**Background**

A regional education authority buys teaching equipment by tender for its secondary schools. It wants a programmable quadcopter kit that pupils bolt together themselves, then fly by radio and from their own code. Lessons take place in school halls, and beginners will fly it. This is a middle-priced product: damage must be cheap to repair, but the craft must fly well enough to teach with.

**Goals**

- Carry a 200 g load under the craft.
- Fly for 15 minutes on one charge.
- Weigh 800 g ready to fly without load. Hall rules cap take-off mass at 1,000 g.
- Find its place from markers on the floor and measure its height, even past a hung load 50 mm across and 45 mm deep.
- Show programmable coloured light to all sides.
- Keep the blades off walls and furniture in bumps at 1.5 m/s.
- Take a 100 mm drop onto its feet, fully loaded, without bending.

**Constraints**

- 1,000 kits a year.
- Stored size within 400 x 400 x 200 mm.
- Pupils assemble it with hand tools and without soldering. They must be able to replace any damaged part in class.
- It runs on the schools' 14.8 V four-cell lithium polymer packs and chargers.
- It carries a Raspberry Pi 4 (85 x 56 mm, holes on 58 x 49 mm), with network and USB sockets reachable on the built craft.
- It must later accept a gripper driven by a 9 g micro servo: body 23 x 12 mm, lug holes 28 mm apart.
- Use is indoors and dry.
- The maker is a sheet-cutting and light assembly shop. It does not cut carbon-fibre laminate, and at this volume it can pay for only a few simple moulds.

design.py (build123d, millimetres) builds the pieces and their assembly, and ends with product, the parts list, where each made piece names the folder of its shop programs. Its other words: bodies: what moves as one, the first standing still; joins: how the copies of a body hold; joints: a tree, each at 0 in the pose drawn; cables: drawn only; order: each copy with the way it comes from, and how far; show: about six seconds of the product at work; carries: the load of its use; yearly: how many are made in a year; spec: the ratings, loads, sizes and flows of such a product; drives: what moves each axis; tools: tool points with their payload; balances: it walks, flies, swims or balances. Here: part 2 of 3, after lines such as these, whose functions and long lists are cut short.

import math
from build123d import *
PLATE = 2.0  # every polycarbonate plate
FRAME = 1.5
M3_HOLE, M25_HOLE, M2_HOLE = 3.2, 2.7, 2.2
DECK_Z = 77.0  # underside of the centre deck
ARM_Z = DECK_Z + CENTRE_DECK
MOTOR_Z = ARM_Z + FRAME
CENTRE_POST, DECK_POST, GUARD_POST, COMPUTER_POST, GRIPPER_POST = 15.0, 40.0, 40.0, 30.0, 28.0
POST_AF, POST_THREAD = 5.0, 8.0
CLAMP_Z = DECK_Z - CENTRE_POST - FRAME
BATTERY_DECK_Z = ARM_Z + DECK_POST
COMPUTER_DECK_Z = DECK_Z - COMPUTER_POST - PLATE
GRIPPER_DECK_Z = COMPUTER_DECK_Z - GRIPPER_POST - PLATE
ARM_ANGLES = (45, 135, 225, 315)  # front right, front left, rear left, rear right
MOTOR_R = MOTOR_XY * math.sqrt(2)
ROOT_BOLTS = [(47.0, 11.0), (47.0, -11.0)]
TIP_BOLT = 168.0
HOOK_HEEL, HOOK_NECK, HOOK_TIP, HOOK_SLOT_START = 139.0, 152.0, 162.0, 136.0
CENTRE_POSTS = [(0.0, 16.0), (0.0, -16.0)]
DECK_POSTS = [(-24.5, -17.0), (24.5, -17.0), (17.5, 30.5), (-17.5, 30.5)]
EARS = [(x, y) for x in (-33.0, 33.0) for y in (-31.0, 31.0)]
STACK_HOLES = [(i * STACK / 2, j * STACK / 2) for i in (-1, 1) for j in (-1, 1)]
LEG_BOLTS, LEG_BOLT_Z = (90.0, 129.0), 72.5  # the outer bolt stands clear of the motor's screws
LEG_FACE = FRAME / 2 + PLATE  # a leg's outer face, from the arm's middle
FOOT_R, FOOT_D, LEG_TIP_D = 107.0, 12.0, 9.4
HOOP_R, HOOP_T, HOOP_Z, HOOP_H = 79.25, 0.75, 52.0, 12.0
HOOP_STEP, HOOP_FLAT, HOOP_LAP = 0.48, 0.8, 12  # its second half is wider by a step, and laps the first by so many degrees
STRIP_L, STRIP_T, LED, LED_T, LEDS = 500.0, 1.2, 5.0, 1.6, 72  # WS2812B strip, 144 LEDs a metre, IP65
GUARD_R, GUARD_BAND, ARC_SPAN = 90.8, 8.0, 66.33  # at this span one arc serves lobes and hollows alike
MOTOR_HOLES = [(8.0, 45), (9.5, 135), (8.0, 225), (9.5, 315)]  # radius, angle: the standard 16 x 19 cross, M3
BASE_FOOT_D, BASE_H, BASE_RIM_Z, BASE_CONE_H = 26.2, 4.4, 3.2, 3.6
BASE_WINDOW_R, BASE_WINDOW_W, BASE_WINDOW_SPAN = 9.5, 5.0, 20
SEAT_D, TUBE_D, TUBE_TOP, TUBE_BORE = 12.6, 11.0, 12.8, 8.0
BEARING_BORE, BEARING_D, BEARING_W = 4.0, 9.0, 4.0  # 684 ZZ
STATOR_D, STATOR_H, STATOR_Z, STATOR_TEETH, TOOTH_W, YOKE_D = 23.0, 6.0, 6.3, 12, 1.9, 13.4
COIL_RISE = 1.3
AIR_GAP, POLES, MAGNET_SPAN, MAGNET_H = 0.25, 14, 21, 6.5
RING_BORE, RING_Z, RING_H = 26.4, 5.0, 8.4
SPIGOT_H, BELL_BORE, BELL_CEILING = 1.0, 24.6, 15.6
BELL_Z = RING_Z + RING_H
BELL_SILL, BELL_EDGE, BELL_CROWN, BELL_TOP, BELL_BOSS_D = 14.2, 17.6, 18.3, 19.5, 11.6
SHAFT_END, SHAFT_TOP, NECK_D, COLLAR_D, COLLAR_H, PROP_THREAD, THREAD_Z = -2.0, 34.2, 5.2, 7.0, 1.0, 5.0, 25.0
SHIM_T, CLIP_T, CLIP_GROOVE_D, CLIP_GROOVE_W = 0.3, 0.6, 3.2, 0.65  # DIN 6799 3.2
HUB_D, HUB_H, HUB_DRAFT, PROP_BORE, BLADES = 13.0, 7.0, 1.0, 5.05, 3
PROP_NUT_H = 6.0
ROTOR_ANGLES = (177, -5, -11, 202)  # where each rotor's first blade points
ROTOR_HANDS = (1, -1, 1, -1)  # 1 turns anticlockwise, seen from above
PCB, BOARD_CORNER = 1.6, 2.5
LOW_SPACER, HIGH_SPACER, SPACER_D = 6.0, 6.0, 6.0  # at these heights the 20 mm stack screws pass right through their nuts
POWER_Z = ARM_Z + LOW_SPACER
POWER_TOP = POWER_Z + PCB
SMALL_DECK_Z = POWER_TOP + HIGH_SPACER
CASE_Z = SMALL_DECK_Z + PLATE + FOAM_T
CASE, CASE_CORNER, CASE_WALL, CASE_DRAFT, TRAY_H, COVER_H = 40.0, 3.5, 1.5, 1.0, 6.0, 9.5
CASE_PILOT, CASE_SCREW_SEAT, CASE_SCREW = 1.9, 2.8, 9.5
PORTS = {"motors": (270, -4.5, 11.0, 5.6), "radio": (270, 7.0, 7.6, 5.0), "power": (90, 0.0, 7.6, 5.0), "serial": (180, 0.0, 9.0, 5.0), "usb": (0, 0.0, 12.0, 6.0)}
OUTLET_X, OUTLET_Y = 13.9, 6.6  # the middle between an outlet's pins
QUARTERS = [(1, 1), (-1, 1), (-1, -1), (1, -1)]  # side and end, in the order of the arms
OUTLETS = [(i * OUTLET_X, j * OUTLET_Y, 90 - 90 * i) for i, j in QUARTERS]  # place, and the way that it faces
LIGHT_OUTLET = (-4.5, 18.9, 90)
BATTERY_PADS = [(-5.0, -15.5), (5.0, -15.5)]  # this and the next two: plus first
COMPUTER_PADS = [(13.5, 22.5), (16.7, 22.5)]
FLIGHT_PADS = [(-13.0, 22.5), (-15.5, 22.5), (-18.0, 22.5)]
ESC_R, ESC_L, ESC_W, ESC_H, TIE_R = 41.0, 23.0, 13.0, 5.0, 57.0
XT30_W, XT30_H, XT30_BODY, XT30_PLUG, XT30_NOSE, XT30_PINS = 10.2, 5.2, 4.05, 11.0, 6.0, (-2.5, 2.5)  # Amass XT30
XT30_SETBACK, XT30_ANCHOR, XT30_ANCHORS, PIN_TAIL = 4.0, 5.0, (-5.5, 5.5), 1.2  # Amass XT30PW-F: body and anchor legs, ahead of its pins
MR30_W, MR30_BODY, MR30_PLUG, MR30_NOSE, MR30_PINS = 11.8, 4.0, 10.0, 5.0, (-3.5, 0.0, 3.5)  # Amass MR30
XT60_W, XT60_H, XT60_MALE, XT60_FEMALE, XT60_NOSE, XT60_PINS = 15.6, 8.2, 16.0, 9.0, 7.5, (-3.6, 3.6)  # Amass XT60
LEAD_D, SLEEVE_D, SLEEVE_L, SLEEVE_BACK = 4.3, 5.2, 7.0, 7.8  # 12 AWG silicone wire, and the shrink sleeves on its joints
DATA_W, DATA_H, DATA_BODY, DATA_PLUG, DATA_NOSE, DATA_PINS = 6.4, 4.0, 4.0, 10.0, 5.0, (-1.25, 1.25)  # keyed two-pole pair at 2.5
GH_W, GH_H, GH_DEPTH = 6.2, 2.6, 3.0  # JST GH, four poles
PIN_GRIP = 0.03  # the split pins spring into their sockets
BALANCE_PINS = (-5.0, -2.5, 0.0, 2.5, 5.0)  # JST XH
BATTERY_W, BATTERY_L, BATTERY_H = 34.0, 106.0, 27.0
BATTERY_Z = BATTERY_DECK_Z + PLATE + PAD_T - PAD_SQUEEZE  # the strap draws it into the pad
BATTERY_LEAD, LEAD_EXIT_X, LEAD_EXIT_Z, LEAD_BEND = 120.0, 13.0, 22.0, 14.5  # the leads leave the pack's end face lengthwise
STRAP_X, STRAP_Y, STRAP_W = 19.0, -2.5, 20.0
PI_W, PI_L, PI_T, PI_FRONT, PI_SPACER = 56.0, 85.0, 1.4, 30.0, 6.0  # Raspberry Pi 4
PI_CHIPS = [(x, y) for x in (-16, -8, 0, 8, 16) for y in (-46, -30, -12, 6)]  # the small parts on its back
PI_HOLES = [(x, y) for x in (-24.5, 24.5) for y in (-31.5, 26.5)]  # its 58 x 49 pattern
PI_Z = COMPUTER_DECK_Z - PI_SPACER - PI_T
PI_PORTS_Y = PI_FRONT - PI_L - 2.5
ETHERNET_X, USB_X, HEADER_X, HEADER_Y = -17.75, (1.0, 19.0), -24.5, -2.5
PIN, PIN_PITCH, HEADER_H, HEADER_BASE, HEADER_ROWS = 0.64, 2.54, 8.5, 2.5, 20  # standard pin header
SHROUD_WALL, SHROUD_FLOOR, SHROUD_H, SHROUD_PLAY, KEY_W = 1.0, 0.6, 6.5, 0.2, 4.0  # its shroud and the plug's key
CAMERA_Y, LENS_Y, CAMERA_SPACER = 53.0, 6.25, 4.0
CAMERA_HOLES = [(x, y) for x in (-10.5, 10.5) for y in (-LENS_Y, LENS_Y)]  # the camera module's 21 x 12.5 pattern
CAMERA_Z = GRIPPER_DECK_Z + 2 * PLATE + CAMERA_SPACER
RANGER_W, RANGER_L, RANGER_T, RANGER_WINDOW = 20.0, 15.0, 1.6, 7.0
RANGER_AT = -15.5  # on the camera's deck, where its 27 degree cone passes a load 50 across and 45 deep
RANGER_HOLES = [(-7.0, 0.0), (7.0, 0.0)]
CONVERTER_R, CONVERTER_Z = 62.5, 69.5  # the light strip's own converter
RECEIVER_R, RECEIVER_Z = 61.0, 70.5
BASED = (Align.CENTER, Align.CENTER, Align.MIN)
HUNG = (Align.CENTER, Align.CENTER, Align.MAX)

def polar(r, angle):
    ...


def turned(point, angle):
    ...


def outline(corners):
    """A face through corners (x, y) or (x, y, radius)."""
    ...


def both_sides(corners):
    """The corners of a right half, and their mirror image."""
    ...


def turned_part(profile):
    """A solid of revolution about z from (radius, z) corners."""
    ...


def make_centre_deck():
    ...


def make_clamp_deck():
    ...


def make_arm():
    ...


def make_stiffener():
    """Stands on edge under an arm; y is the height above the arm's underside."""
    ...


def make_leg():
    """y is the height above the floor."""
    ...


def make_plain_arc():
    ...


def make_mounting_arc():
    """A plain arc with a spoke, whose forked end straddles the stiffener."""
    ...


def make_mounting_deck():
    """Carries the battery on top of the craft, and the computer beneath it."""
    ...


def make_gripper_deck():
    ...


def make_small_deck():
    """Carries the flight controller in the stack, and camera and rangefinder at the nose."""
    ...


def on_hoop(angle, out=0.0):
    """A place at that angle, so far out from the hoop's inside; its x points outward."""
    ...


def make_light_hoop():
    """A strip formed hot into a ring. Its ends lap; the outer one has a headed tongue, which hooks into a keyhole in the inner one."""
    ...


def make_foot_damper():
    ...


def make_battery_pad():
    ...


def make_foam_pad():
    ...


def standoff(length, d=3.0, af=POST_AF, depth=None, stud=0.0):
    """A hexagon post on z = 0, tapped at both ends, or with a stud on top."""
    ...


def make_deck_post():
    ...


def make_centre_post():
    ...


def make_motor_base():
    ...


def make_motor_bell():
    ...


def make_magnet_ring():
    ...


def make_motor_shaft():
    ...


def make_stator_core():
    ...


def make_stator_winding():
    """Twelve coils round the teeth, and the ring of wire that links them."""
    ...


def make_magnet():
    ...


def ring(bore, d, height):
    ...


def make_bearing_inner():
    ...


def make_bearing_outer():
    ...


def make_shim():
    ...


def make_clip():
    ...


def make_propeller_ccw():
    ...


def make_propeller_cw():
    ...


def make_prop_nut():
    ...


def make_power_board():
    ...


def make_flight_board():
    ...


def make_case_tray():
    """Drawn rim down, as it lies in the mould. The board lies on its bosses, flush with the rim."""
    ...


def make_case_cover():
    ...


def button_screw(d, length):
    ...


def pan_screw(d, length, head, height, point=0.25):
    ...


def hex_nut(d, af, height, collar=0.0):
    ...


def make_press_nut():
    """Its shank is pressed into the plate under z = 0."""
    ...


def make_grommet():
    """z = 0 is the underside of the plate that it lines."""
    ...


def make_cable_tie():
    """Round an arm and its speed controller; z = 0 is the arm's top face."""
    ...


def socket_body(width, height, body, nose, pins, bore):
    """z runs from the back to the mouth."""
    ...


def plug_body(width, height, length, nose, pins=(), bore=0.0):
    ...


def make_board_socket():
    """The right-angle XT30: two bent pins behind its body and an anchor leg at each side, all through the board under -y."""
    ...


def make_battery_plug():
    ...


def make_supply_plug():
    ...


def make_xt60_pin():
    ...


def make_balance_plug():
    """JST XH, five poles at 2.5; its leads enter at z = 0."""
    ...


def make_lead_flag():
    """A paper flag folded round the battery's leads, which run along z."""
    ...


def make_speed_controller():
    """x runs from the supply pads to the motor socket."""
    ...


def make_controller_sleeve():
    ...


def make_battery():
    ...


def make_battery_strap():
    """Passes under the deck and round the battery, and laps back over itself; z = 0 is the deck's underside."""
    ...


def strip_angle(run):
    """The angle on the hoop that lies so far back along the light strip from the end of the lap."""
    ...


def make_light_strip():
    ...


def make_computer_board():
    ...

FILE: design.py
def shield(width, depth, height, mouths, reach):
    """A socket's shell, hung under z = 0 with its mouths (z, width, height) at y = 0."""
    with BuildPart() as shell:
        Box(width, depth, height, align=(Align.CENTER, Align.MIN, Align.MAX))
        if height > 5:
            fillet(shell.edges().filter_by(Axis.Y), 0.6)
        for z, w, h in mouths:
            with Locations((0, 0, z)):
                Box(w, 2 * reach, h, mode=Mode.SUBTRACT)
    return shell.part


USB_MOUTHS = [(-4.2, 12.8, 5.6), (-12.6, 12.8, 5.6)]
ETHERNET_MOUTH = (-6.6, 13.4, 10.4)


def make_usb_insert():
    _, width, height = USB_MOUTHS[0]
    with BuildPart() as insert:
        with Locations((0, 5.2, 0)):
            Box(width, 9.6, height)
        with Locations((0, 0, 0)):
            Box(width - 0.5, 17, height - 0.5, mode=Mode.SUBTRACT)
        with Locations((0, 5, -1)):
            Box(11, 8.6, 1.8)  # tongue
    return insert.part


def make_ethernet_insert():
    _, width, height = ETHERNET_MOUTH
    with BuildPart() as insert:
        with Locations((0, 7.6, 0)):
            Box(width, 14.8, height)
        with BuildSketch(Plane.XZ):
            add(outline(both_sides([(5.9, -4.4), (5.9, 2.4), (3.1, 2.4), (3.1, 3.6), (2, 3.6), (2, 4.8)])))  # RJ45
        extrude(amount=-13, mode=Mode.SUBTRACT)
    return insert.part


def make_pin_header():
    with BuildPart() as header:
        Box(5, HEADER_ROWS * PIN_PITCH, HEADER_BASE, align=HUNG)
        with GridLocations(PIN_PITCH, PIN_PITCH, 2, HEADER_ROWS):
            Box(PIN, PIN, HEADER_H, align=HUNG)
    return header.part


def make_header_shroud():
    """Slides over all the pins and hangs under z = 0; the slot in its outer wall takes the plug's key."""
    width, length = 2 * PIN_PITCH + 2 * SHROUD_PLAY, HEADER_ROWS * PIN_PITCH + 2 * SHROUD_PLAY
    with BuildPart() as shroud:
        Box(width + 2 * SHROUD_WALL, length + 2 * SHROUD_WALL, SHROUD_H, align=HUNG)
        with Locations((0, 0, -SHROUD_FLOOR)):
            Box(width, length, SHROUD_H, align=HUNG, mode=Mode.SUBTRACT)
            with Locations((-width / 2, 0)):
                Box(3 * SHROUD_WALL, KEY_W + 2 * SHROUD_PLAY, SHROUD_H, align=HUNG, mode=Mode.SUBTRACT)
        with GridLocations(PIN_PITCH, PIN_PITCH, 2, HEADER_ROWS):
            Box(PIN - PIN_GRIP, PIN - PIN_GRIP, SHROUD_FLOOR, align=HUNG, mode=Mode.SUBTRACT)
    return shroud.part


def make_header_plug():
    """One keyed housing over the whole header, hung under z = 0 with its mouths up."""
    with BuildPart() as plug:
        Box(2 * PIN_PITCH, HEADER_ROWS * PIN_PITCH, HEADER_H, align=HUNG)
        with Locations((-PIN_PITCH, 0)):
            Box(2 * SHROUD_WALL, KEY_W, SHROUD_H, align=HUNG)
        with GridLocations(PIN_PITCH, PIN_PITCH, 2, HEADER_ROWS):
            Box(PIN - PIN_GRIP, PIN - PIN_GRIP, HEADER_H - 2, align=HUNG, mode=Mode.SUBTRACT)
    return plug.part


def make_audio_jack():
    with BuildPart() as jack:
        Box(12.5, 7, 6, align=(Align.MAX, Align.CENTER, Align.MAX))
        with Locations(Location((0, 0, -3), (0, 90, 0))):
            Cylinder(2.9, 2.5, align=BASED)
            Cylinder(1.75, 12, mode=Mode.SUBTRACT)
    return jack.part


def make_heat_sink():
    with BuildPart() as sink:
        Box(14, 14, 6, align=HUNG)
        with Locations((0, 0, -4)):
            with GridLocations(2.6, 0, 5, 1):
                Box(1.6, 14, 5, mode=Mode.SUBTRACT)
    return sink.part


def block(x, y, z, align=HUNG):
    with BuildPart() as part:
        Box(x, y, z, align=align)
    return part.part


def make_camera_board():
    with BuildPart() as board:
        with BuildSketch():
            with Locations((0, 3.7)):
                RectangleRounded(25, 24, 2)
        extrude(amount=1)
        with Locations((0, 12.5, 1)):
            Box(20, 5, 2.5, align=BASED)  # ribbon socket
        with Locations(*CAMERA_HOLES):
            Hole(M2_HOLE / 2)
    return board.part


def make_camera_lens():
    with BuildPart() as lens:
        Box(13, 13, 3.5, align=HUNG)
        add(turned_part([(0, -10.4), (4.5, -10.4), (5.5, -11), (7, -11), (7, -8), (6, -8), (6, 0), (0, 0)]))
    return lens.part


def make_rangefinder():
    with BuildPart() as ranger:
        with BuildSketch():
            RectangleRounded(RANGER_W, RANGER_L, 2)
        extrude(amount=RANGER_T)
        Box(4.9, 2.5, 1.6, align=HUNG)  # sensor
        with Locations((0, 2 - RANGER_L / 2, RANGER_T)):
            Box(8.2, 4, 4.2, align=BASED)  # JST GH socket, toward the tail
        with Locations((0, -RANGER_L / 2, RANGER_T + 2)):
            Box(GH_W, 2 * GH_DEPTH, GH_H, mode=Mode.SUBTRACT)
        with Locations(*RANGER_HOLES):
            Hole(M2_HOLE / 2)
    return ranger.part


def sleeved_module(length, thickness, height):
    """A small board in shrink sleeve, its back at y = 0."""
    with BuildPart() as module:
        Box(length, thickness, height, align=(Align.CENTER, Align.MAX, Align.CENTER))
        fillet(module.edges().filter_by(Axis.X), 1.5)
    return module.part


def make_receiver():
    return sleeved_module(20, 5, 12)


def make_light_converter():
    return sleeved_module(24, 6, 14)


# ---------------------------------------------------------------- places
OVER = Rot(180, 0, 0)  # turns a screw's shank up, or hangs a nut
ARMS = [Rot(0, 0, a) for a in ARM_ANGLES]
MOTORS = [arm * Pos(MOTOR_R, 0, MOTOR_Z) for arm in ARMS]
ROTORS = [Pos(*polar(MOTOR_R, a), MOTOR_Z) * Rot(0, 0, b) for a, b in zip(ARM_ANGLES, ROTOR_ANGLES)]
BEARING_ZS = (0, TUBE_TOP - BEARING_W)
LEG_SCREWS = [(r, LEG_BOLT_Z) for r in LEG_BOLTS] + [(FOOT_R, FOOT_D / 2)]
GUARD_POSTS = [turned((MOTOR_R + x, y), a) for a in ARM_ANGLES for x, y in (polar(GUARD_R, b) for b in (-ARC_SPAN, 0, ARC_SPAN))]
LOW_TIER, HIGH_TIER = ARM_Z - 2 * PLATE, ARM_Z + GUARD_POST
ALONG_X = Rot(0, 90, 0) * Rot(0, 0, 90)  # lays a plug flat, its mouth toward +x


def on_edge(arm, r, side, z):
    """A plate, screw or nut that stands across an arm's stiffener; its own z points to the arm's right."""
    return arm * Pos(r, side, z) * Rot(90, 0, 0)


def lobe_arcs(z):
    """The two arcs round each motor. Neighbouring arcs lie alternately low and high, so that they lap at every post."""
    return [place for k, arm in enumerate(ARMS) for place in (arm * Pos(MOTOR_R, 0, z + k % 2 * PLATE), arm * Pos(MOTOR_R, 0, z + (2 - k % 2) * PLATE) * OVER)]


def hollow_arcs(z):
    centre = GUARD_POSTS[2][1] + polar(GUARD_R, ARC_SPAN / 2)[0]
    return [Rot(0, 0, 90 * k) * Pos(0, centre, z + (1 - k % 2) * PLATE) * Rot(0, 0, -90 - ARC_SPAN / 2) for k in range(4)]


def aimed(at, way, across):
    """A place whose z points along way, with x as near to across as it can be."""
    z = Vector(way).normalized()
    return Plane(origin=at, x_dir=Vector(across) - z * z.dot(Vector(across)), z_dir=z).location


*XT30_SOCKETS, LIGHT_SOCKET = [Pos(x, y, POWER_TOP + XT30_H / 2) * Rot(0, 0, angle) * Pos(XT30_SETBACK, 0) * ALONG_X for x, y, angle in [*OUTLETS, LIGHT_OUTLET]]
*XT30_PLUGS, LIGHT_PLUG = [socket * Pos(0, 0, XT30_BODY + XT30_PLUG) * OVER for socket in [*XT30_SOCKETS, LIGHT_SOCKET]]
ESCS = [arm * Pos(ESC_R, 0, MOTOR_Z) for arm in ARMS]
MR30_SOCKETS = [esc * Pos(ESC_L, 0, XT30_H / 2) * ALONG_X for esc in ESCS]
MR30_PLUGS = [socket * Pos(0, 0, MR30_BODY + MR30_PLUG) * OVER for socket in MR30_SOCKETS]
CRAFT_PLUG = aimed((-4, -52, 98.5), (-0.1, -0.92, 0.38), (0.38, 0, -0.92))
BATTERY_PLUG = aimed((-58.5, 2.5, 160), (-0.65, -0.72, 0.2), (-0.6, 0.5, 0.62))
LEAD_FLAG = aimed((-31, 35, 153.5), (-0.63, -0.76, 0.16), (0, 0, 1))
BALANCE_PLUG = aimed((6, BATTERY_L / 2 + 11, BATTERY_Z + 12), (0, 0, -1), (1, 0, 0))
DATA_SOCKET = aimed((-17, -13, GRIPPER_DECK_Z + 6), (0, -1, 0), (1, 0, 0))
DATA_PLUG_AT = DATA_SOCKET * Pos(0, 0, DATA_BODY + DATA_PLUG) * OVER
HOOP = Rot(0, 0, 90) * Pos(0, HOOP_STEP / math.sqrt(2), HOOP_Z)  # centred on the legs, its lock at the nose
PI = Pos(0, 0, PI_Z)
HEADER = PI * Pos(HEADER_X, HEADER_Y)
CAMERA = Pos(0, CAMERA_Y, CAMERA_Z)
RANGER = Pos(0, CAMERA_Y + RANGER_AT, GRIPPER_DECK_Z + 2 * PLATE)
CONVERTER = ARMS[1] * Pos(CONVERTER_R, -FRAME / 2, CONVERTER_Z)
RECEIVER = ARMS[3] * Pos(RECEIVER_R, -FRAME / 2, RECEIVER_Z)

if __name__ == "__main__":
    arm, stiffener, leg, damper, plain_arc, mounting_arc = make_arm(), make_stiffener(), make_leg(), make_foot_damper(), make_plain_arc(), make_mounting_arc()
    mounting_deck, small_deck, deck_post, centre_post = make_mounting_deck(), make_small_deck(), make_deck_post(), make_centre_post()
    base, bell, magnet_ring, shaft, core, winding = make_motor_base(), make_motor_bell(), make_magnet_ring(), make_motor_shaft(), make_stator_core(), make_stator_winding()
    magnet, inner, outer, shim, clip = make_magnet(), make_bearing_inner(), make_bearing_outer(), make_shim(), make_clip()
    ccw, cw, prop_nut = make_propeller_ccw(), make_propeller_cw(), make_prop_nut()
    m3x5, m3x8, m3x10, m3x12, m3x20, m25x5 = *[button_screw(3, length) for length in (5, 8, 10, 12, 20)], button_screw(2.5, 5)
    m2x8, m2x10, case_screw, press_nut = pan_screw(2, 8, 4, 1.6), pan_screw(2, 10, 4, 1.6), pan_screw(2.2, CASE_SCREW, 4.2, 1.8, 1.7), make_press_nut()
    lock_nut, m3_nut, m25_nut, m2_nut = hex_nut(3, 5.5, 2.4, 1.6), hex_nut(3, 5.5, 2.4), hex_nut(2.5, 5, 2), hex_nut(2, 4, 1.6, 0.6)
    guard_post, gripper_post, computer_post = standoff(GUARD_POST, depth=10), standoff(GRIPPER_POST, depth=10), standoff(COMPUTER_POST, depth=10, stud=8)
    low_spacer, high_spacer, camera_spacer = ring(M3_HOLE, SPACER_D, LOW_SPACER), ring(M3_HOLE, SPACER_D, HIGH_SPACER), ring(M2_HOLE, 4, CAMERA_SPACER)
    pi_spacer, pi_chip, lead_sleeve = standoff(PI_SPACER, 2.5, 4.5, depth=4.5, stud=6), block(3.2, 2.5, 1, BASED), ring(LEAD_D, SLEEVE_D, SLEEVE_L)
    esc, sleeve, tie, xt60_pin = make_speed_controller(), make_controller_sleeve(), make_cable_tie(), make_xt60_pin()
    xt30_socket, xt30_plug = make_board_socket(), plug_body(XT30_W, XT30_H, XT30_PLUG, XT30_NOSE, XT30_PINS, 2)
    mr30_socket, mr30_plug = socket_body(MR30_W, XT30_H, MR30_BODY, MR30_NOSE, MR30_PINS, 2), plug_body(MR30_W, XT30_H, MR30_PLUG, MR30_NOSE, MR30_PINS, 2)
    usb_socket, usb_insert, edge_socket = shield(14.2, 17.5, 16, USB_MOUTHS, 10), make_usb_insert(), shield(7.5, 7.5, 3.2, [(-1.6, 6.6, 2.3)], 6)

    assembly = Compound(children=[
        Pos(0, 0, DECK_Z) * make_centre_deck(),  # Centre deck-1
        Pos(0, 0, DECK_Z) * make_grommet(),  # Grommet-1
        *[a * Pos(0, 0, ARM_Z) * arm for a in ARMS],  # Arm
        *[on_edge(a, 0, FRAME / 2, ARM_Z) * stiffener for a in ARMS],  # Stiffener
        Pos(0, 0, CLAMP_Z) * make_clamp_deck(),  # Clamp deck-1
        *[a * Pos(x, y, MOTOR_Z) * m3x10 for a in ARMS for x, y in ROOT_BOLTS],  # Root screw
        *[a * Pos(x, y, DECK_Z) * OVER * lock_nut for a in ARMS for x, y in ROOT_BOLTS],  # Root nut
        *[Pos(x, y, DECK_Z - CENTRE_POST) * centre_post for x, y in CENTRE_POSTS],  # Centre post
        *[place * m3x8 for x, y in CENTRE_POSTS for place in (Pos(x, y, ARM_Z), Pos(x, y, CLAMP_Z) * OVER)],  # Centre screw
        *[on_edge(a, 0, side, 0) * leg for a in ARMS for side in (LEG_FACE, -FRAME / 2)],  # Leg
        *[on_edge(a, FOOT_R, FRAME / 2, FOOT_D / 2) * damper for a in ARMS],  # Foot damper
        *[on_edge(a, r, -LEG_FACE, z) * m3x12 for a in ARMS for r, z in LEG_SCREWS],  # Leg screw
        *[on_edge(a, r, LEG_FACE, z) * OVER * lock_nut for a in ARMS for r, z in LEG_SCREWS],  # Leg nut
        HOOP * make_light_hoop(),  # Light hoop-1
        HOOP * make_light_strip(),  # Light strip-1
        CONVERTER * make_light_converter(),  # Light converter-1
        *[place * mounting_arc for place in lobe_arcs(LOW_TIER)],  # Mounting arc
        *[place * plain_arc for place in hollow_arcs(LOW_TIER) + lobe_arcs(HIGH_TIER) + hollow_arcs(HIGH_TIER)],  # Plain arc
        *[Pos(x, y, ARM_Z) * guard_post for x, y in GUARD_POSTS],  # Guard post
        *[Pos(x, y, LOW_TIER) * OVER * m3x10 for x, y in GUARD_POSTS],  # Guard screw
        *[Pos(x, y, HIGH_TIER + 2 * PLATE) * m3x10 for x, y in GUARD_POSTS],  # Nylon guard screw
        *[a * Pos(TIP_BOLT, 0, MOTOR_Z) * m3x12 for a in ARMS],  # Tip screw
        *[a * Pos(TIP_BOLT, 0, LOW_TIER) * OVER * lock_nut for a in ARMS],  # Tip nut
        *[m * base for m in MOTORS],  # Motor base
        *[m * Pos(*polar(*hole), -FRAME) * OVER * m3x5 for m in MOTORS for hole in MOTOR_HOLES],  # Motor screw
        *[m * Pos(0, 0, STATOR_Z) * core for m in MOTORS],  # Stator core
        *[m * Pos(0, 0, STATOR_Z) * winding for m in MOTORS],  # Stator winding
        *[m * Pos(0, 0, z) * outer for m in MOTORS for z in BEARING_ZS],  # Bearing outer ring
        *[r * Pos(0, 0, z) * inner for r in ROTORS for z in BEARING_ZS],  # Bearing inner ring
        *[r * shaft for r in ROTORS[0::2]],  # Motor shaft
        *[r * shaft for r in ROTORS[1::2]],  # Left-hand motor shaft
        *[r * bell for r in ROTORS],  # Motor bell
        *[r * Pos(0, 0, RING_Z) * magnet_ring for r in ROTORS],  # Magnet ring
        *[r * Rot(0, 0, k * 360 / POLES) * Pos(0, 0, BELL_Z - SPIGOT_H - MAGNET_H) * magnet for r in ROTORS for k in range(POLES)],  # Magnet
        *[r * Pos(0, 0, -SHIM_T) * shim for r in ROTORS],  # Shim
        *[r * Pos(0, 0, -SHIM_T - CLIP_T) * clip for r in ROTORS],  # Shaft clip
        *[r * Pos(0, 0, BELL_TOP) * ccw for r in ROTORS[0::2]],  # Propeller CCW
        *[r * Pos(0, 0, BELL_TOP) * cw for r in ROTORS[1::2]],  # Propeller CW
        *[r * Pos(0, 0, BELL_TOP + HUB_H) * prop_nut for r in ROTORS[0::2]],  # Red propeller nut
        *[r * Pos(0, 0, BELL_TOP + HUB_H) * prop_nut for r in ROTORS[1::2]],  # Black propeller nut
        *[e * esc for e in ESCS],  # Speed controller
        *[e * sleeve for e in ESCS],  # Controller sleeve
        *[place * mr30_socket for place in MR30_SOCKETS],  # Motor socket
        *[place * mr30_plug for place in MR30_PLUGS],  # Motor plug
        *[a * Pos(TIE_R, 0, MOTOR_Z) * tie for a in ARMS],  # Cable tie
        *[Pos(x, y, ARM_Z) * low_spacer for x, y in STACK_HOLES],  # Low spacer
        *[Pos(x, y, POWER_TOP) * high_spacer for x, y in STACK_HOLES],  # High spacer
        *[Pos(x, y, SMALL_DECK_Z + PLATE) * m3x20 for x, y in STACK_HOLES],  # Stack screw
        *[Pos(x, y, DECK_Z) * OVER * press_nut for x, y in STACK_HOLES],  # Stack nut
        Pos(0, 0, POWER_Z) * make_power_board(),  # Power board-1
        *[place * xt30_socket for place in XT30_SOCKETS],  # Outlet socket
        *[place * xt30_plug for place in XT30_PLUGS],  # Controller plug
        LIGHT_SOCKET * xt30_socket,  # Light socket-1
        LIGHT_PLUG * xt30_plug,  # Light plug-1
        CRAFT_PLUG * make_supply_plug(),  # Supply plug-1
        *[CRAFT_PLUG * Pos(x, 0, XT60_MALE - XT60_NOSE) * xt60_pin for x in XT60_PINS],  # Supply plug pin
        *[place * small_deck for place in (Pos(0, 0, SMALL_DECK_Z), Pos(0, CAMERA_Y, GRIPPER_DECK_Z + PLATE))],  # Small deck
        Pos(0, 0, SMALL_DECK_Z + PLATE) * make_foam_pad(),  # Foam pad-1
        Pos(0, 0, CASE_Z + TRAY_H) * OVER * make_case_tray(),  # Case tray-1
        Pos(0, 0, CASE_Z + TRAY_H - PCB) * make_flight_board(),  # Flight board-1
        Pos(0, 0, CASE_Z + TRAY_H) * make_case_cover(),  # Case cover-1
        *[Pos(x, y, CASE_Z + CASE_SCREW_SEAT) * OVER * case_screw for x, y in STACK_HOLES],  # Case screw
        *[Pos(x, y, ARM_Z) * deck_post for x, y in DECK_POSTS],  # Deck post
        *[Pos(x, y, DECK_Z - COMPUTER_POST) * computer_post for x, y in DECK_POSTS],  # Computer post
        *[Pos(0, 0, z) * mounting_deck for z in (BATTERY_DECK_Z, COMPUTER_DECK_Z)],  # Mounting deck
        *[place * m3x8 for place in [Pos(x, y, BATTERY_DECK_Z + PLATE) for x, y in DECK_POSTS[:2]] + [Pos(x, y, COMPUTER_DECK_Z) * OVER for x, y in DECK_POSTS]],  # Deck screw
        *[Pos(x, y, BATTERY_DECK_Z + PLATE) * m3x8 for x, y in DECK_POSTS[2:]],  # Nylon deck screw
        Pos(0, STRAP_Y, BATTERY_DECK_Z + PLATE) * make_battery_pad(),  # Battery pad-1
        Pos(0, -1, BATTERY_Z) * make_battery(),  # Battery-1
        Pos(0, STRAP_Y, BATTERY_DECK_Z) * make_battery_strap(),  # Battery strap-1
        BATTERY_PLUG * make_battery_plug(),  # Battery plug-1
        *[plug * Pos(XT60_PINS[0], 0, -SLEEVE_BACK) * lead_sleeve for plug in (BATTERY_PLUG, CRAFT_PLUG)],  # Red sleeve
        *[plug * Pos(XT60_PINS[1], 0, -SLEEVE_BACK) * lead_sleeve for plug in (BATTERY_PLUG, CRAFT_PLUG)],  # Black sleeve
        LEAD_FLAG * make_lead_flag(),  # Lead tag-1
        BALANCE_PLUG * make_balance_plug(),  # Balance plug-1
        *[Pos(x, y, PI_Z + PI_T) * pi_spacer for x, y in PI_HOLES],  # Computer spacer
        *[Pos(x, y, PI_Z) * OVER * m25x5 for x, y in PI_HOLES],  # Computer screw
        *[Pos(x, y, COMPUTER_DECK_Z + PLATE) * m25_nut for x, y in PI_HOLES],  # Computer nut
        PI * make_computer_board(),  # Computer board-1
        *[PI * Pos(x, y, PI_T) * pi_chip for x, y in PI_CHIPS],  # Computer chip
        PI * Pos(ETHERNET_X, PI_PORTS_Y) * shield(16, 21.3, 13.5, [ETHERNET_MOUTH], 15),  # Ethernet socket-1
        PI * Pos(ETHERNET_X, PI_PORTS_Y, ETHERNET_MOUTH[0]) * make_ethernet_insert(),  # Ethernet insert-1
        *[PI * Pos(x, PI_PORTS_Y) * usb_socket for x in USB_X],  # USB socket
        *[PI * Pos(USB_X[0], PI_PORTS_Y, z) * usb_insert for z, _, _ in USB_MOUTHS],  # USB 3 insert
        *[PI * Pos(USB_X[1], PI_PORTS_Y, z) * usb_insert for z, _, _ in USB_MOUTHS],  # USB insert
        *[PI * Pos(PI_W / 2 + 1, PI_FRONT - y) * Rot(0, 0, 90) * edge_socket for y in (11.2, 26, 39.5)],  # Edge socket
        HEADER * make_pin_header(),  # Pin header-1
        HEADER * Pos(0, 0, -HEADER_BASE) * make_header_shroud(),  # Header shroud-1
        HEADER * Pos(0, 0, -HEADER_BASE - SHROUD_FLOOR) * make_header_plug(),  # Header plug-1
        DATA_SOCKET * socket_body(DATA_W, DATA_H, DATA_BODY, DATA_NOSE, DATA_PINS, 1),  # Light data socket-1
        DATA_PLUG_AT * plug_body(DATA_W, DATA_H, DATA_PLUG, DATA_NOSE, DATA_PINS, 1),  # Light data plug-1
        PI * Pos(PI_W / 2, PI_FRONT - 54) * make_audio_jack(),  # Audio jack-1
        PI * Pos(16.5, PI_FRONT - 46.5) * block(22, 4, 5.5),  # Ribbon socket-1
        PI * Pos(-4.5, 0.75) * block(15, 15, 2.4),  # Processor-1
        PI * Pos(-4.5, 0.75, -2.4) * make_heat_sink(),  # Heat sink-1
        *[Pos(x, y, GRIPPER_DECK_Z + PLATE) * gripper_post for x, y in EARS],  # Gripper post
        *[Pos(x, y, z) * way * m3x8 for z, way in ((COMPUTER_DECK_Z + PLATE, Pos()), (GRIPPER_DECK_Z, OVER)) for x, y in EARS],  # Gripper screw
        Pos(0, 0, GRIPPER_DECK_Z) * make_gripper_deck(),  # Gripper deck-1
        *[Pos(x, y + CAMERA_Y, GRIPPER_DECK_Z) * OVER * m3x10 for x, y in STACK_HOLES],  # Camera deck screw
        *[Pos(x, y + CAMERA_Y, GRIPPER_DECK_Z + 2 * PLATE) * Rot(0, 0, 30) * m3_nut for x, y in STACK_HOLES],  # Camera deck nut
        CAMERA * make_camera_board(),  # Camera board-1
        CAMERA * Pos(0, LENS_Y) * make_camera_lens(),  # Camera lens-1
        *[CAMERA * Pos(x, y, -CAMERA_SPACER) * camera_spacer for x, y in CAMERA_HOLES],  # Camera spacer
        *[CAMERA * Pos(x, y, -CAMERA_SPACER - PLATE) * OVER * m2x10 for x, y in CAMERA_HOLES],  # Camera screw
        *[CAMERA * Pos(x, y, 1) * m2_nut for x, y in CAMERA_HOLES],  # Camera nut
        RANGER * make_rangefinder(),  # Rangefinder-1
        RANGER * Pos(0, -RANGER_L / 2, RANGER_T + 2) * block(GH_W + PIN_GRIP, 2 * GH_DEPTH, GH_H, Align.CENTER),  # Rangefinder plug-1

        *[RANGER * Pos(x, y, -PLATE) * OVER * m2x8 for x, y in RANGER_HOLES],  # Rangefinder screw
        *[RANGER * Pos(x, y, RANGER_T) * Rot(0, 0, 30) * m2_nut for x, y in RANGER_HOLES],  # Rangefinder nut
        RECEIVER * make_receiver(),  # Receiver-1
    ])

# ---------------------------------------------------------------- product
def named(piece, first=1, last=None, step=1):
    """Copies first to last of a piece."""
    return [f"{piece}-{k}" for k in range(first, (last or first) + 1, step)]


def share(piece, k, count):
    """The count copies of a piece that belong to arm k (1 to 4)."""
    return named(piece, (k - 1) * count + 1, k * count)


def made(folder, material, finish, **more):
    return {"folder": folder, "material": material, "finish": finish, **more}


def bought(name, finish, material, grams, **more):
    return {"bought": name, "finish": finish, "material": material, "grams": grams, **more}


def steel(name):
    return {"bought": name, "finish": "blackened steel"}


def thread(male, d, z0, z1, at=(0, 0), **more):
    return {"male": male, "d": d, "pitch": {2.5: 0.45, 3: 0.5, 5: 0.8}[d], "from": [*at, z0], "to": [*at, z1], **more}


def hexagon_post(kind, length, depth, d=3, stud=0):
    finish, material, grams_per_mm = {"nylon": (BLACK, "PA6", 0.021), "aluminium": (DARK, "aluminium 6061-T6", 0.057)}[kind]
    ends = [thread(False, d, 0, depth), thread(True, d, length, length + stud) if stud else thread(False, d, length, length - depth)]
    return bought(f"{kind} hexagon standoff M{d} x {length:g}, {'male-female' if stud else 'female-female'}", finish, material, round(grams_per_mm * length, 2), threads=ends)


def nylon_screw(length):
    return bought(f"nylon button head screw M3 x {length}", BLACK, "PA6", round(0.03 + 0.008 * length, 2), threads=[thread(True, 3, 0, -length)])


ARM_ALLOY, DECK_ALLOY = "aluminium 7075-T6", "aluminium 6061-T6"
RED, DARK, BLACK, YELLOW = "#c4101e anodised", "#161618 anodised", "black plastic", "#f5b800 plastic"
MOTOR = "brushless outrunner motor 2306, 2300 rpm/V, 16.8 V, 25 A, 30 A for 10 s, balanced, sold in pairs with right- and left-hand M5 shafts"
ESC = "brushless speed controller 30 A, 40 A for 10 s, 16.8 V, with current sensor and limit, sleeved, with MR30 socket"
COMPUTER = "Raspberry Pi 4 Model B computer 5 V 7.5 W, 3 A at most, with heat sink and 16 GB card"
CAMERA_MODULE = "camera module OV5647 with wide-angle lens, 3.3 V"
SUPPLY_PLUG = "XT60 plug, male, 60 A, 130 A for 10 s, on 12 AWG leads"
DATA_PAIR = "keyed two-pole wire connector, 2.5 mm, plug and socket on pigtails"
BOARD_SOCKET = "XT30PW-F right-angle board socket, 30 A"
COMPUTER_PARTS = ["Computer board-1", "Ethernet socket-1", "Ethernet insert-1", *named("USB socket", 1, 2), *named("USB 3 insert", 1, 2), *named("USB insert", 1, 2), *named("Edge socket", 1, 3),
                  "Pin header-1", "Audio jack-1", "Ribbon socket-1", "Processor-1", "Heat sink-1", *named("Computer chip", 1, len(PI_CHIPS))]
INSULATION = {"red": "#d62418", "black": "#141416", "white": "#eeeeee", "grey": "#d5d7d9", "yellow": "#e8c020", "green": "#2f8a45"}
CORNERS = ("front right", "front left", "rear left", "rear right")
PROPELLERS = ("Propeller CCW-1", "Propeller CW-1", "Propeller CCW-2", "Propeller CW-2")
PROP_NUTS = ("Red propeller nut-1", "Black propeller nut-1", "Red propeller nut-2", "Black propeller nut-2")
SHAFTS = ("Motor shaft-1", "Left-hand motor shaft-1", "Motor shaft-2", "Left-hand motor shaft-2")
FOUR = range(1, 5)
UP, DOWN = [0, 0, 1], [0, 0, -1]


def spot(place, x=0, y=0, z=0):
    return (place * Pos(x, y, z)).position


def way(place, x=0, y=0, z=0):
    return spot(place, x, y, z) - place.position


def put(copies, side=None, travel=20, **more):
    return {"put": copies if isinstance(copies, list) else [copies], **({"from": list(side), "travel": travel} if side is not None else {}), **more}


def rotor_parts(k):
    return [SHAFTS[k - 1], f"Motor bell-{k}", f"Magnet ring-{k}", *share("Magnet", k, POLES), *share("Bearing inner ring", k, 2), f"Shim-{k}", f"Shaft clip-{k}"]


def motor_steps(k):
    fixed = [f"Motor base-{k}", f"Stator core-{k}", f"Stator winding-{k}", *share("Bearing outer ring", k, 2)]
    return [put(fixed + rotor_parts(k), UP), put(share("Motor screw", k, 4), DOWN)]


def stiffener_step(k):
    """Its hook goes through the arm's slot at a slant, and it swings up into the deck."""
    arm, slant = ARMS[k - 1], 45
    c, s = polar(1, slant)
    return put(f"Stiffener-{k}", way(arm, -c, 0, -s), 30, turn={"at": spot(arm, HOOK_NECK, 0, ARM_Z), "axis": way(arm, 0, -1), "angle": slant})


def leg_steps(k):
    left, right = way(ARMS[k - 1], 0, 1), way(ARMS[k - 1], 0, -1)
    screws, nuts = share("Leg screw", k, 3), share("Leg nut", k, 3)
    pair = [put(f"Leg-{2 * k}"), put(screws[2], right), put(f"Foot damper-{k}", left), put(f"Leg-{2 * k - 1}", left), put(nuts[2], left)]
    return [{"group": f"leg {k}", "steps": pair}, put(f"@leg {k}", DOWN, 30), put(screws[:2], right), put(nuts[:2], left)]


def tier_steps(arcs, z):
    """The six low arcs of a tier, then the six high ones."""
    low = [spot(place, 0, 0, PLATE / 2).Z < z + PLATE for place in lobe_arcs(z) + hollow_arcs(z)]
    return [put([arc for arc, is_low in zip(arcs, low) if is_low == wanted], UP) for wanted in (True, False)]


def wire(d, colour, *points):
    """A cable on the frame through points; each is a place, or a place and the cable's direction there."""
    ends = [p if isinstance(p, list) else [p, None] for p in points]
    at = [Vector(p) for p, _ in ends]
    ways = [Vector(w) if w is not None else at[min(k + 1, len(at) - 1)] - at[max(k - 1, 0)] for k, (_, w) in enumerate(ends)]
    return {"d": d, "finish": f"{INSULATION[colour]} plastic", "through": [["frame", [round(v, 2) for v in p], [round(v, 3) for v in w.normalized()]] for p, w in zip(at, ways)]}


def twisted(colours, *points, d=1.1, pitch=16.0):
    """Two wires twisted round each other along a smooth way."""
    path, pair, side = Edge.make_spline([Vector(p) for p in points]), ([], []), Vector(0, 0, 1)
    count = round(4 * path.length / pitch)
    for k in range(count + 1):
        here, ahead = path @ (k / count), path % (k / count)
        side = (side - ahead * side.dot(ahead)).normalized()
        out = side.rotate(Axis((0, 0, 0), ahead), 90 * k)
        for strand, sign in zip(pair, (1, -1)):
            strand.append([here + out * sign * d / 2, ahead + ahead.cross(out) * sign * math.pi * d / pitch])
    return [wire(d, colour, *strand) for colour, strand in zip(colours, pair)]


def port(name, along=0.0, height=2.2, depth=2.0):
    """A point in one of the flight controller's ports."""
    angle, middle = PORTS[name][:2]
    return turned((CASE / 2 - depth, middle + along, CASE_Z + TRAY_H + height), angle)


def header_pin(number):
    """The back of the plug on a pin of the computer's header, and the way into it."""
    return [spot(HEADER, (number % 2 - 0.5) * PIN_PITCH, (9.5 - (number - 1) // 2) * PIN_PITCH, -HEADER_BASE - SHROUD_FLOOR - HEADER_H), UP]


def battery_cables():
    for colour, pin, pad, side in zip(("red", "black"), XT60_PINS, BATTERY_PADS, (-1, 1)):
        into = lambda plug: [[spot(plug, pin, 0, z), way(plug, z=1)] for z in (-SLEEVE_BACK, 0)]
        start = Vector(LEAD_EXIT_X, BATTERY_L / 2 - 1.5, BATTERY_Z + LEAD_EXIT_Z + side * LEAD_D / 2)
        centre = start + Vector(-LEAD_BEND, 5, 0)
        bend = [[centre + Vector(*polar(LEAD_BEND, angle), rise), turned((0, 1, rise / 10), angle)] for angle, rise in ((0, 0), (50, 0), (100, 0), (150, 1))]
        yield wire(LEAD_D, colour, [start, (0, 1, 0)], *bend, *[[spot(LEAD_FLAG, side * LEAD_D / 2, 0, z), way(LEAD_FLAG, z=1)] for z in (-6.5, 6.5)], *into(BATTERY_PLUG))
        yield wire(LEAD_D, colour, [(*pad, POWER_TOP + LEAD_D / 2), (0, -1, 0)], (pad[0] - 2, -30, POWER_TOP + LEAD_D / 2 + (2 if side < 0 else -0.5)), *into(CRAFT_PLUG))
    for colour, pin in zip(("black", "black", "black", "black", "red"), BALANCE_PINS):
        yield wire(1.1, colour, [(6 + pin / 2, BATTERY_L / 2 - 2.5, BATTERY_Z + 20), (0, 1, 0.1)], [spot(BALANCE_PLUG, pin), DOWN])


def rotor_cables(k):
    arm, plug, (i, j) = ARMS[k], XT30_PLUGS[k], QUARTERS[k]
    for colour, pin in zip(("red", "black"), XT30_PINS):
        start = spot(plug, pin)
        wide = abs(start.Y) < OUTLET_Y
        bow = [(42.5, 10, 90.5), (42, 23, 92.5), (33, 30.5, 90.5)] if wide else [(38.5, 14, 89.5), (37, 21.5, 89.5)]
        yield wire(2.6, colour, [start, (i, 0, 0)], *[(i * x, j * y, z) for x, y, z in bow], spot(ESCS[k], 2, 3.5 * i * j * (1 if wide else -1), ESC_H / 2 + 1))
    for pin, n in zip(MR30_PINS, (-1, 0, 1)):
        yield wire(1.8, "black", [spot(MR30_PLUGS[k], pin), way(arm, 1)], *[[spot(arm, MOTOR_R - r, 1.85 * n, MOTOR_Z + 0.95), way(arm, 1)] for r in (21, 14.6)],
                   [spot(arm, MOTOR_R - BASE_WINDOW_R, 1.85 * n, MOTOR_Z + STATOR_Z - COIL_RISE), way(arm, 0.2, 0, 1)])
    run = ([(24, 22, 83), (21.5, 8, 82), (20, -6, 82), (20, -17, 82), (18.5, -27, 84), (11, -33, 93), (3, -32, 103)],
           [(-24, 22, 83), (-19, 9, 82.5), (-6, 7.5, 81.6), (8, 6.5, 82.5), (10.5, -8, 82.5), (10.5, -20, 82.5), (12, -30, 86), (5, -35, 96), (-1, -32, 105)],
           [(-22, -33, 85.5), (-12, -35, 83), (-1, -36, 82.5), (7, -38, 88), (4, -38, 99), (-4, -33, 106)],
           [(22, -30, 85), (14, -29, 92), (6, -28.5, 100), (-4, -29.5, 103.5)])[k]
    pin = 3.81 - 2.54 * k
    yield from twisted(("white", "black"), spot(ESCS[k], 1, 0, ESC_H / 2 + 1.6), *run, port("motors", pin, 2.6, -5), port("motors", pin, 2.6))


def service_cables():
    strip_end = lambda n: [spot(HOOP * on_hoop(strip_angle(STRIP_L - 2 - 1.6 * n), HOOP_T + STRIP_T / 2), z=HOOP_H), DOWN]
    over_hoop = lambda n: spot(HOOP * on_hoop(strip_angle(STRIP_L - 2 - 1.6 * n), -4), z=HOOP_H + 6)
    for colour, (x, y), pin, n in zip(("red", "black"), COMPUTER_PADS, (4, 6), (0, 1)):
        yield wire(1.5, colour, [(x, y, POWER_TOP + 0.7), (-0.6, 1, 0)], (10.5 + 1.6 * n, 30, 86), (6 + 2 * n, 38, 76), (-4 + 2 * n, 39.5 + n, 58), (-10 + 2 * n, 39, 42), (-16 + 2 * n, 31, 28),
                   (-23.5, header_pin(pin)[0].Y + 4, 21), header_pin(pin))
    for colour, pin, n in zip(("red", "black"), XT30_PINS, (1, -1)):
        yield wire(1.3, colour, [spot(LIGHT_PLUG, pin), (0, 1, 0)], (-6 + 2 * n, 45 + n, 85), (-10 + n, 45, 73), (-17, 37, CONVERTER_Z - 1 + 2 * n),
                   (-25.5, 32, CONVERTER_Z + 2 * n), [spot(CONVERTER, -12, -3, 2 * n), way(CONVERTER, 1)])
        yield wire(1.5, colour, [spot(CONVERTER, 12, -3, 2 * n), way(CONVERTER, 1)], (-49, 60, CONVERTER_Z + 1 + 2 * n), over_hoop(1 - n), strip_end(1 - n))
    yield wire(1.1, "green", strip_end(1)[:1] + [UP], over_hoop(1), (-31, 58, 62), (-41, 36, 48), (-39, 8, 34), (-30, -4, 21), (-21, -6, 20.5), [spot(DATA_SOCKET), way(DATA_SOCKET, z=1)])
    yield wire(1.1, "green", [spot(DATA_PLUG_AT), way(DATA_PLUG_AT, z=-1)], (-20.5, -32, 20.5), (-25, -30, 21), header_pin(40))
    for colour, (x, y), n in zip(("red", "black", "yellow"), FLIGHT_PADS, (1, 0, -1)):
        yield wire(1.0, colour, [(x, y, POWER_TOP + 0.5), UP], (x + 1, 24.5, 94), (-6 + 1.25 * n, 27.5, 103), [port("power", -1.25 * n, depth=-1), (0, -1, 0)], port("power", -1.25 * n))
    for colour, n in zip(("red", "black", "white"), (-1, 0, 1)):
        yield wire(1.0, colour, [spot(RECEIVER, -10, -2.5, 1.1 * n), way(RECEIVER, -1, 0, -0.2)], (27, -32, 66.5 + 1.1 * n), (26.5, -26, 62.5 + 1.1 * n), (29.5, -17, 63.5 + 1.1 * n), (24, -9, 65 + 1.1 * n), (14, -4 + n, 67),
                   [(3.2, 1.1 * n, 78), UP], (4.5 + n, -7, 83.2), (6 + 1.1 * n, -21, 82.5), (9 + 1.1 * n, -29, 88), (7 + 1.1 * n, -29.5, 100),
                   [port("radio", 1.25 * n, depth=-3), (0, 1, 0)], port("radio", 1.25 * n))
    yield wire(2.0, "black", port("serial"), [port("serial", depth=-3), (-1, 0, 0)], (-33, 0, 100), (-36, 0, 89), (-35, 0, 70), (-34, 0, 42), (-34, 3, 25.5), (-30, 9, 20), header_pin(8))
    yield wire(0.3, "white", [spot(CAMERA, 0, 10, 2.2), (0, -1, 0.1)], (1, 42, 27.5), (9, 20, 25), (16.5, -6, 24.5), [(16.5, PI_FRONT - 46.5, PI_Z - 5.5), UP])
    yield from twisted(("grey", "grey"), *[spot(RANGER, 0, -RANGER_L / 2 - GH_DEPTH - back, RANGER_T + 2) for back in (0, 4)], (8, 15, 22), (19, 0, 21.5), (23, -14, 21), (25, -29, 19.3), (17, -42, 15.5),
                       (0, -48, 7.5), (-22, -48, 2), (-40, -38, 4.5), (-46, -24, 10.5), (-39, -12, 18.5), (-25, 1, 19), (-22.5, 15, 20), header_pin(3)[0], d=0.7, pitch=40)
    yield wire(1.2, "black", [spot(RECEIVER, 10, -3.5, -3), way(RECEIVER, 1, 0, -1.5)], (49, -57, 55), (56, -65, 43), (65, -74, 30), (75, -84, 16))  # the aerial


# Rails and what hangs on them
#   14.8 V (12 to 16.8), 12 A in hover, 16 A with payload, 123 A for ten seconds: battery (103 A, 207 A briefly) -> XT60 pair, which is the switch and the hard stop
#       -> four XT30 outlets, 30 A each -> 16 AWG -> speed controller -> MR30 -> three 20 AWG phase wires -> stator.
#       As on all such craft, this rail has no fuse: each speed controller limits its current to 30 A and reports it on its signal pair,
#       and after ten seconds over 60 A in all the flight controller throttles back.
#   Every XT30 on the craft carries this voltage, so no plug can go into a wrong rail. There are three separate 5 V rails:
#   5 V, 5 A, on the power board behind a 3 A fuse: 4 A fuse -> computer, 3 A with camera, rangefinder and USB (header pins 2 and 4, 6 and 9); 0.75 A resettable fuse -> gripper servo's socket
#   5 V, 2 A, on the power board behind a 1 A fuse: 0.75 A resettable fuse -> flight controller and receiver, 0.3 A (power port, with the battery's divided voltage)
#   5 V, 6 A, from the short-proof converter on the light strip's leads: 4.3 A at full white. It takes 2 A from the fifth XT30, behind a 3 A fuse
#   3.3 V: the flight controller's own regulator for processor and sensors; the computer's for camera and rangefinder
#   The battery is charged off the craft through its balance plug. The flight controller lands before it is empty; the computer's converter stops at 10 V, the flight controller's at 9 V.
# Signals: flight controller outputs 1 to 4 -> twisted pairs -> speed controllers; receiver -> radio port (its kill switch stops the motors); serial port <-> header pins 8, 10;
#   camera -> ribbon socket; rangefinder's plug -> I2C on header pins 1, 3, 5, 14 (the pale loop); header pins 39, 40 -> data plug -> light strip
CABLES = [*battery_cables(), *[cable for k in range(4) for cable in rotor_cables(k)], *service_cables()]

product = {
    "name": "Educational programmable quadcopter kit",
    "yearly": 1000,
    "pieces": {
        "Centre deck": made("centre_deck", DECK_ALLOY, DARK),
        "Arm": made("arm", ARM_ALLOY, DARK),
        "Stiffener": made("stiffener", ARM_ALLOY, DARK),
        "Clamp deck": made("clamp_deck", DECK_ALLOY, DARK),
        "Leg": made("leg", "PC", "clear"),
        "Mounting arc": made("mounting_arc", "PC", "clear"),
        "Plain arc": made("plain_arc", "PC", "clear"),
        "Mounting deck": made("mounting_deck", "PC", "clear"),
        "Gripper deck": made("gripper_deck", "PC", "clear"),
        "Small deck": made("small_deck", "PC", "clear"),
        "Light hoop": made("light_hoop", "PC", "clear"),
        "Foot damper": made("foot_damper", "silicone", "#c9cdd0 rubber"),
        "Battery pad": made("battery_pad", "silicone", "black rubber"),
        "Foam pad": made("foam_pad", "foam", "black rubber"),
        "Centre post": made("centre_post", "aluminium 6061-T6", DARK, threads=[thread(False, 3, 0, CENTRE_POST)]),
        "Deck post": made("deck_post", "aluminium 6061-T6", DARK, threads=[thread(False, 3, 0, POST_THREAD), thread(False, 3, DECK_POST, DECK_POST - POST_THREAD)]),
        "Power board": made("power_board", "FR4", BLACK),
        "Flight board": made("flight_board", "FR4", BLACK),
        "Case tray": made("case_tray", "ABS", BLACK),
        "Case cover": made("case_cover", "ABS", BLACK),
        "Motor base": bought(MOTOR, RED, "aluminium 6061-T6", 4.6, threads=[thread(False, 3, 0, BASE_H, polar(*hole)) for hole in MOTOR_HOLES]),
        "Motor bell": bought(MOTOR, RED, "aluminium 6061-T6", 2.8),
        "Magnet ring": bought(MOTOR, "#111113 paint", "mild steel S235", 5.1),
        # The anticlockwise rotors have right-hand threads and red nuts, the clockwise ones left-hand threads and black nuts: drag and blade strikes tighten all four
        "Motor shaft": bought(MOTOR, "blackened steel", "alloy steel 42CrMo4", 4.1, threads=[thread(True, 5, THREAD_Z, SHAFT_TOP)]),
        "Left-hand motor shaft": bought(MOTOR, "blackened steel", "alloy steel 42CrMo4", 4.1, threads=[thread(True, 5, THREAD_Z, SHAFT_TOP, left=True)]),
        "Stator core": bought(MOTOR, "#5d6b3a paint", "electrical steel M270-35A", 7),
        "Stator winding": bought(MOTOR, "copper", "copper", 6),
        "Magnet": bought(MOTOR, "nickel", "neodymium", 0.32),
        "Bearing outer ring": bought(MOTOR, "steel", "bearing steel 100Cr6", 0.7),
        "Bearing inner ring": bought(MOTOR, "steel", "bearing steel 100Cr6", 0.3),
        "Shim": bought(MOTOR, "brass", "brass C260", 0.03),
        "Shaft clip": bought(MOTOR, "blackened steel", "spring steel", 0.11),
        "Propeller CCW": bought("three-blade propeller 5 x 4.6 inch, anticlockwise, 5 mm bore, balanced", "#222426 plastic", "PC", 4.2),
        "Propeller CW": bought("three-blade propeller 5 x 4.6 inch, clockwise, 5 mm bore, balanced", "#222426 plastic", "PC", 4.2),
        "Red propeller nut": bought("flanged aluminium lock nut M5, right-hand, red", RED, "aluminium 7075-T6", 0.6, threads=[thread(False, 5, 0, PROP_NUT_H)]),
        "Black propeller nut": bought("flanged aluminium lock nut M5, left-hand, black", DARK, "aluminium 7075-T6", 0.6, threads=[thread(False, 5, 0, PROP_NUT_H, left=True)]),
        # Motor, centre and deck screws run in aluminium and are ordered with a nylon locking patch, since liquid locker cracks polycarbonate
        "Motor screw": steel("ISO7380 M3x5"),
        **{name: steel("ISO7380 M3x8") for name in ("Centre screw", "Deck screw", "Gripper screw")},
        **{name: steel("ISO7380 M3x10") for name in ("Root screw", "Guard screw")},
        **{name: steel("ISO7380 M3x12") for name in ("Leg screw", "Tip screw")},
        **{name: steel("ISO10511 M3") for name in ("Root nut", "Leg nut", "Tip nut")},
        "Nylon deck screw": nylon_screw(8),  # these two lie under the battery's pouch
        "Nylon guard screw": nylon_screw(10),  # they only pin the upper tier; steel screws at the posts' feet take the knocks
        "Camera deck screw": nylon_screw(10),
        "Camera deck nut": bought("nylon hexagon nut M3", BLACK, "PA6", 0.05, threads=[thread(False, 3, 0, 2.4)]),
        "Stack screw": steel("ISO7380 M3x20"),
        "Stack nut": {"bought": "CLINCH M3"},  # pressed in after anodising
        "Computer screw": steel("ISO7380 M2.5x5"),
        "Computer nut": bought("nylon hexagon nut M2.5", BLACK, "PA6", 0.04, threads=[thread(False, 2.5, 0, 2)]),
        "Rangefinder screw": steel("ISO7045 M2x8"),
        "Rangefinder nut": steel("ISO10511 M2"),
        "Camera screw": steel("ISO7045 M2x10"),
        "Camera nut": steel("ISO10511 M2"),
        "Case screw": steel("TAPPING 2.2x9.5"),
        "Guard post": hexagon_post("nylon", GUARD_POST, 10),
        "Gripper post": hexagon_post("nylon", GRIPPER_POST, 10),
        "Computer post": hexagon_post("aluminium", COMPUTER_POST, 10, stud=8),  # its stud holds the battery's tower: 63 MPa in a fall of 1 m
        "Computer spacer": hexagon_post("nylon", PI_SPACER, 4.5, d=2.5, stud=6),
        "Low spacer": bought("nylon spacer 3.2 x 6 x 6", BLACK, "PA6", 0.14),
        "High spacer": bought("nylon spacer 3.2 x 6 x 6", BLACK, "PA6", 0.14),
        "Camera spacer": bought("nylon spacer 2.2 x 4 x 4", BLACK, "PA6", 0.04),
        "Grommet": bought("rubber grommet for a 12 mm hole in 2 mm plate", "black rubber", "rubber", 0.3),
        "Header shroud": bought("polarising shroud for a 2 x 20 pin header, 2.54 mm", BLACK, "PBT-GF30", 1.2),
        "Header plug": bought("keyed crimp housing 2 x 20, 2.54 mm, 3 A a contact, on the computer's harness", BLACK, "PBT-GF30", 2.2),
        "Rangefinder plug": bought("JST GH plug, four poles", "white plastic", "PA6", 0.1),
        "Light data plug": bought(DATA_PAIR, YELLOW, "PA6", 0.25),
        "Light data socket": bought(DATA_PAIR, YELLOW, "PA6", 0.2),
        "Light converter": bought("step-down converter module, 7 to 26 V in, 5 V 6 A out, short-circuit and heat protected, sleeved", "#2c2d30 plastic", "FR4", 5),
        "Cable tie": bought("cable tie 2.5 x 100", BLACK, "PA6", 0.2, flexible=True),
        "Speed controller": bought(ESC, BLACK, "FR4", 5),
        "Controller sleeve": bought(ESC, "clear", "PVC", 0.3),
        "Motor socket": bought(ESC, YELLOW, "PA6", 1),
        "Motor plug": bought("MR30 plug, three poles, 30 A", YELLOW, "PA6", 1.2),
        "Outlet socket": bought(BOARD_SOCKET, YELLOW, "PA6", 1.2),
        "Controller plug": bought("XT30 plug, 30 A", YELLOW, "PA6", 1),
        "Light socket": bought(BOARD_SOCKET, YELLOW, "PA6", 1.2),
        "Light plug": bought("XT30 plug, 30 A", YELLOW, "PA6", 1),
        "Supply plug": bought(SUPPLY_PLUG, YELLOW, "PA6", 1.5),
        "Supply plug pin": bought(SUPPLY_PLUG, "brass", "brass C360", 0.4),
        "Battery": bought(f"lithium polymer battery 4S 14.8 V 2300 mAh 45C, 90C briefly, {BATTERY_LEAD:g} mm leads out of its end face", "#38383a plastic", "lithium polymer", 226),
        "Battery plug": bought("XT60 plug, female, 60 A, 130 A for 10 s, on the battery's leads", YELLOW, "PA6", 3.5),
        "Red sleeve": bought("heat-shrink sleeve 6 mm, red", "#b8322a plastic", "HDPE", 0.05),
        "Black sleeve": bought("heat-shrink sleeve 6 mm, black", BLACK, "HDPE", 0.05),
        "Balance plug": bought("JST XH plug, five poles, on the battery's balance leads", "white plastic", "PA6", 0.4),
        "Lead tag": bought("self-adhesive cable flag", "white plastic", "card", 0.1),
        "Battery strap": bought("hook-and-loop battery strap 20 x 250", "#19191a fabric", "fabric", 6),
        "Light strip": bought("addressable LED strip WS2812B, 72 LEDs, 500 mm, 5 V 21.6 W, IP65, self-adhesive", "white plastic", "silicone", 22, flexible=True),
        "Computer board": bought(COMPUTER, "#2f8a45 plastic", "FR4", 20),
        "Computer chip": bought(COMPUTER, BLACK, "PBT-GF30", 0.02),
        "Ethernet socket": bought(COMPUTER, "nickel", "steel DC01", 3),
        "Ethernet insert": bought(COMPUTER, BLACK, "PBT-GF30", 2),
        "USB socket": bought(COMPUTER, "nickel", "steel DC01", 4),
        "USB insert": bought(COMPUTER, BLACK, "PBT-GF30", 0.5),
        "USB 3 insert": bought(COMPUTER, "#7f9fc8 plastic", "PBT-GF30", 0.5),
        "Edge socket": bought(COMPUTER, "nickel", "steel DC01", 0.7),
        "Pin header": bought(COMPUTER, BLACK, "PBT-GF30", 3),
        "Audio jack": bought(COMPUTER, BLACK, "PBT-GF30", 1),
        "Ribbon socket": bought(COMPUTER, BLACK, "PBT-GF30", 0.6),
        "Processor": bought(COMPUTER, "nickel", "copper", 2.5),
        "Heat sink": bought(COMPUTER, "aluminium", "aluminium 6063-T6", 2),
        "Camera board": bought(CAMERA_MODULE, "#2f8a45 plastic", "FR4", 3),
        "Camera lens": bought(CAMERA_MODULE, BLACK, "ABS", 5),
        "Rangefinder": bought("laser rangefinder module VL53L1X, I2C, 2.6 to 5.5 V, with JST GH socket", "#5a5230 plastic", "FR4", 2),
        "Receiver": bought("radio receiver 2.4 GHz, ten channels, 5 V, sleeved", "#2c2d30 plastic", "FR4", 2),
    },
    "bodies": {
        "frame": ["Centre deck-1"],
        **{f"{corner} rotor": [*rotor_parts(k), prop, nut] for k, corner, prop, nut in zip(FOUR, CORNERS, PROPELLERS, PROP_NUTS)},
    },
    "joins": [
        *[join for k in FOUR for join in (
            [f"Stack nut-{k}", "Centre deck-1", "press"],
            [f"Cable tie-{k}", f"Arm-{k}", "tie"],
            [f"Cable tie-{k}", f"Controller sleeve-{k}", "tie"],
            [f"Motor plug-{k}", f"Motor socket-{k}", "press"],  # every plug is a push fit on sprung contacts, and pulls out by hand
            [f"Outlet socket-{k}", "Power board-1", "solder"],
            [f"Controller plug-{k}", f"Outlet socket-{k}", "press"])],
        *[[f"Motor socket-{k}", f"Speed controller-{k}", "solder"] for k in FOUR],
        *[[part, "Computer board-1", "solder"] for part in ("Ethernet socket-1", *named("USB socket", 1, 2), *named("Edge socket", 1, 3), "Pin header-1", "Audio jack-1", "Ribbon socket-1", "Processor-1",
                                                           *named("Computer chip", 1, len(PI_CHIPS)))],
        *[[insert, f"USB socket-{k}", "crimp"] for k, piece in ((1, "USB 3 insert"), (2, "USB insert")) for insert in named(piece, 1, 2)],
        ["Ethernet insert-1", "Ethernet socket-1", "crimp"],
        ["Heat sink-1", "Processor-1", "glue"],
        ["Light plug-1", "Light socket-1", "press"],
        ["Light socket-1", "Power board-1", "solder"],
        ["Header shroud-1", "Pin header-1", "press"],
        ["Header plug-1", "Pin header-1", "press"],
        ["Light data plug-1", "Light data socket-1", "press"],
        ["Rangefinder plug-1", "Rangefinder-1", "press"],
        ["Light strip-1", "Light hoop-1", "glue"],  # this and the next four are self-adhesive tape, which peels off
        ["Foam pad-1", "Small deck-1", "glue"],
        ["Foam pad-1", "Case tray-1", "glue"],
        ["Receiver-1", "Stiffener-4", "glue"],
        ["Light converter-1", "Stiffener-2", "glue"],
        ["Battery strap-1", "Mounting deck-1", "tie"],  # closed by hook and loop
        ["Battery strap-1", "Battery-1", "tie"],
    ],
    "joints": [{"name": corner, "type": "hinge", "on": "frame", "moves": f"{corner} rotor", "at": spot(rotor), "axis": [0, 0, hand]} for corner, rotor, hand in zip(CORNERS, ROTORS, ROTOR_HANDS)],
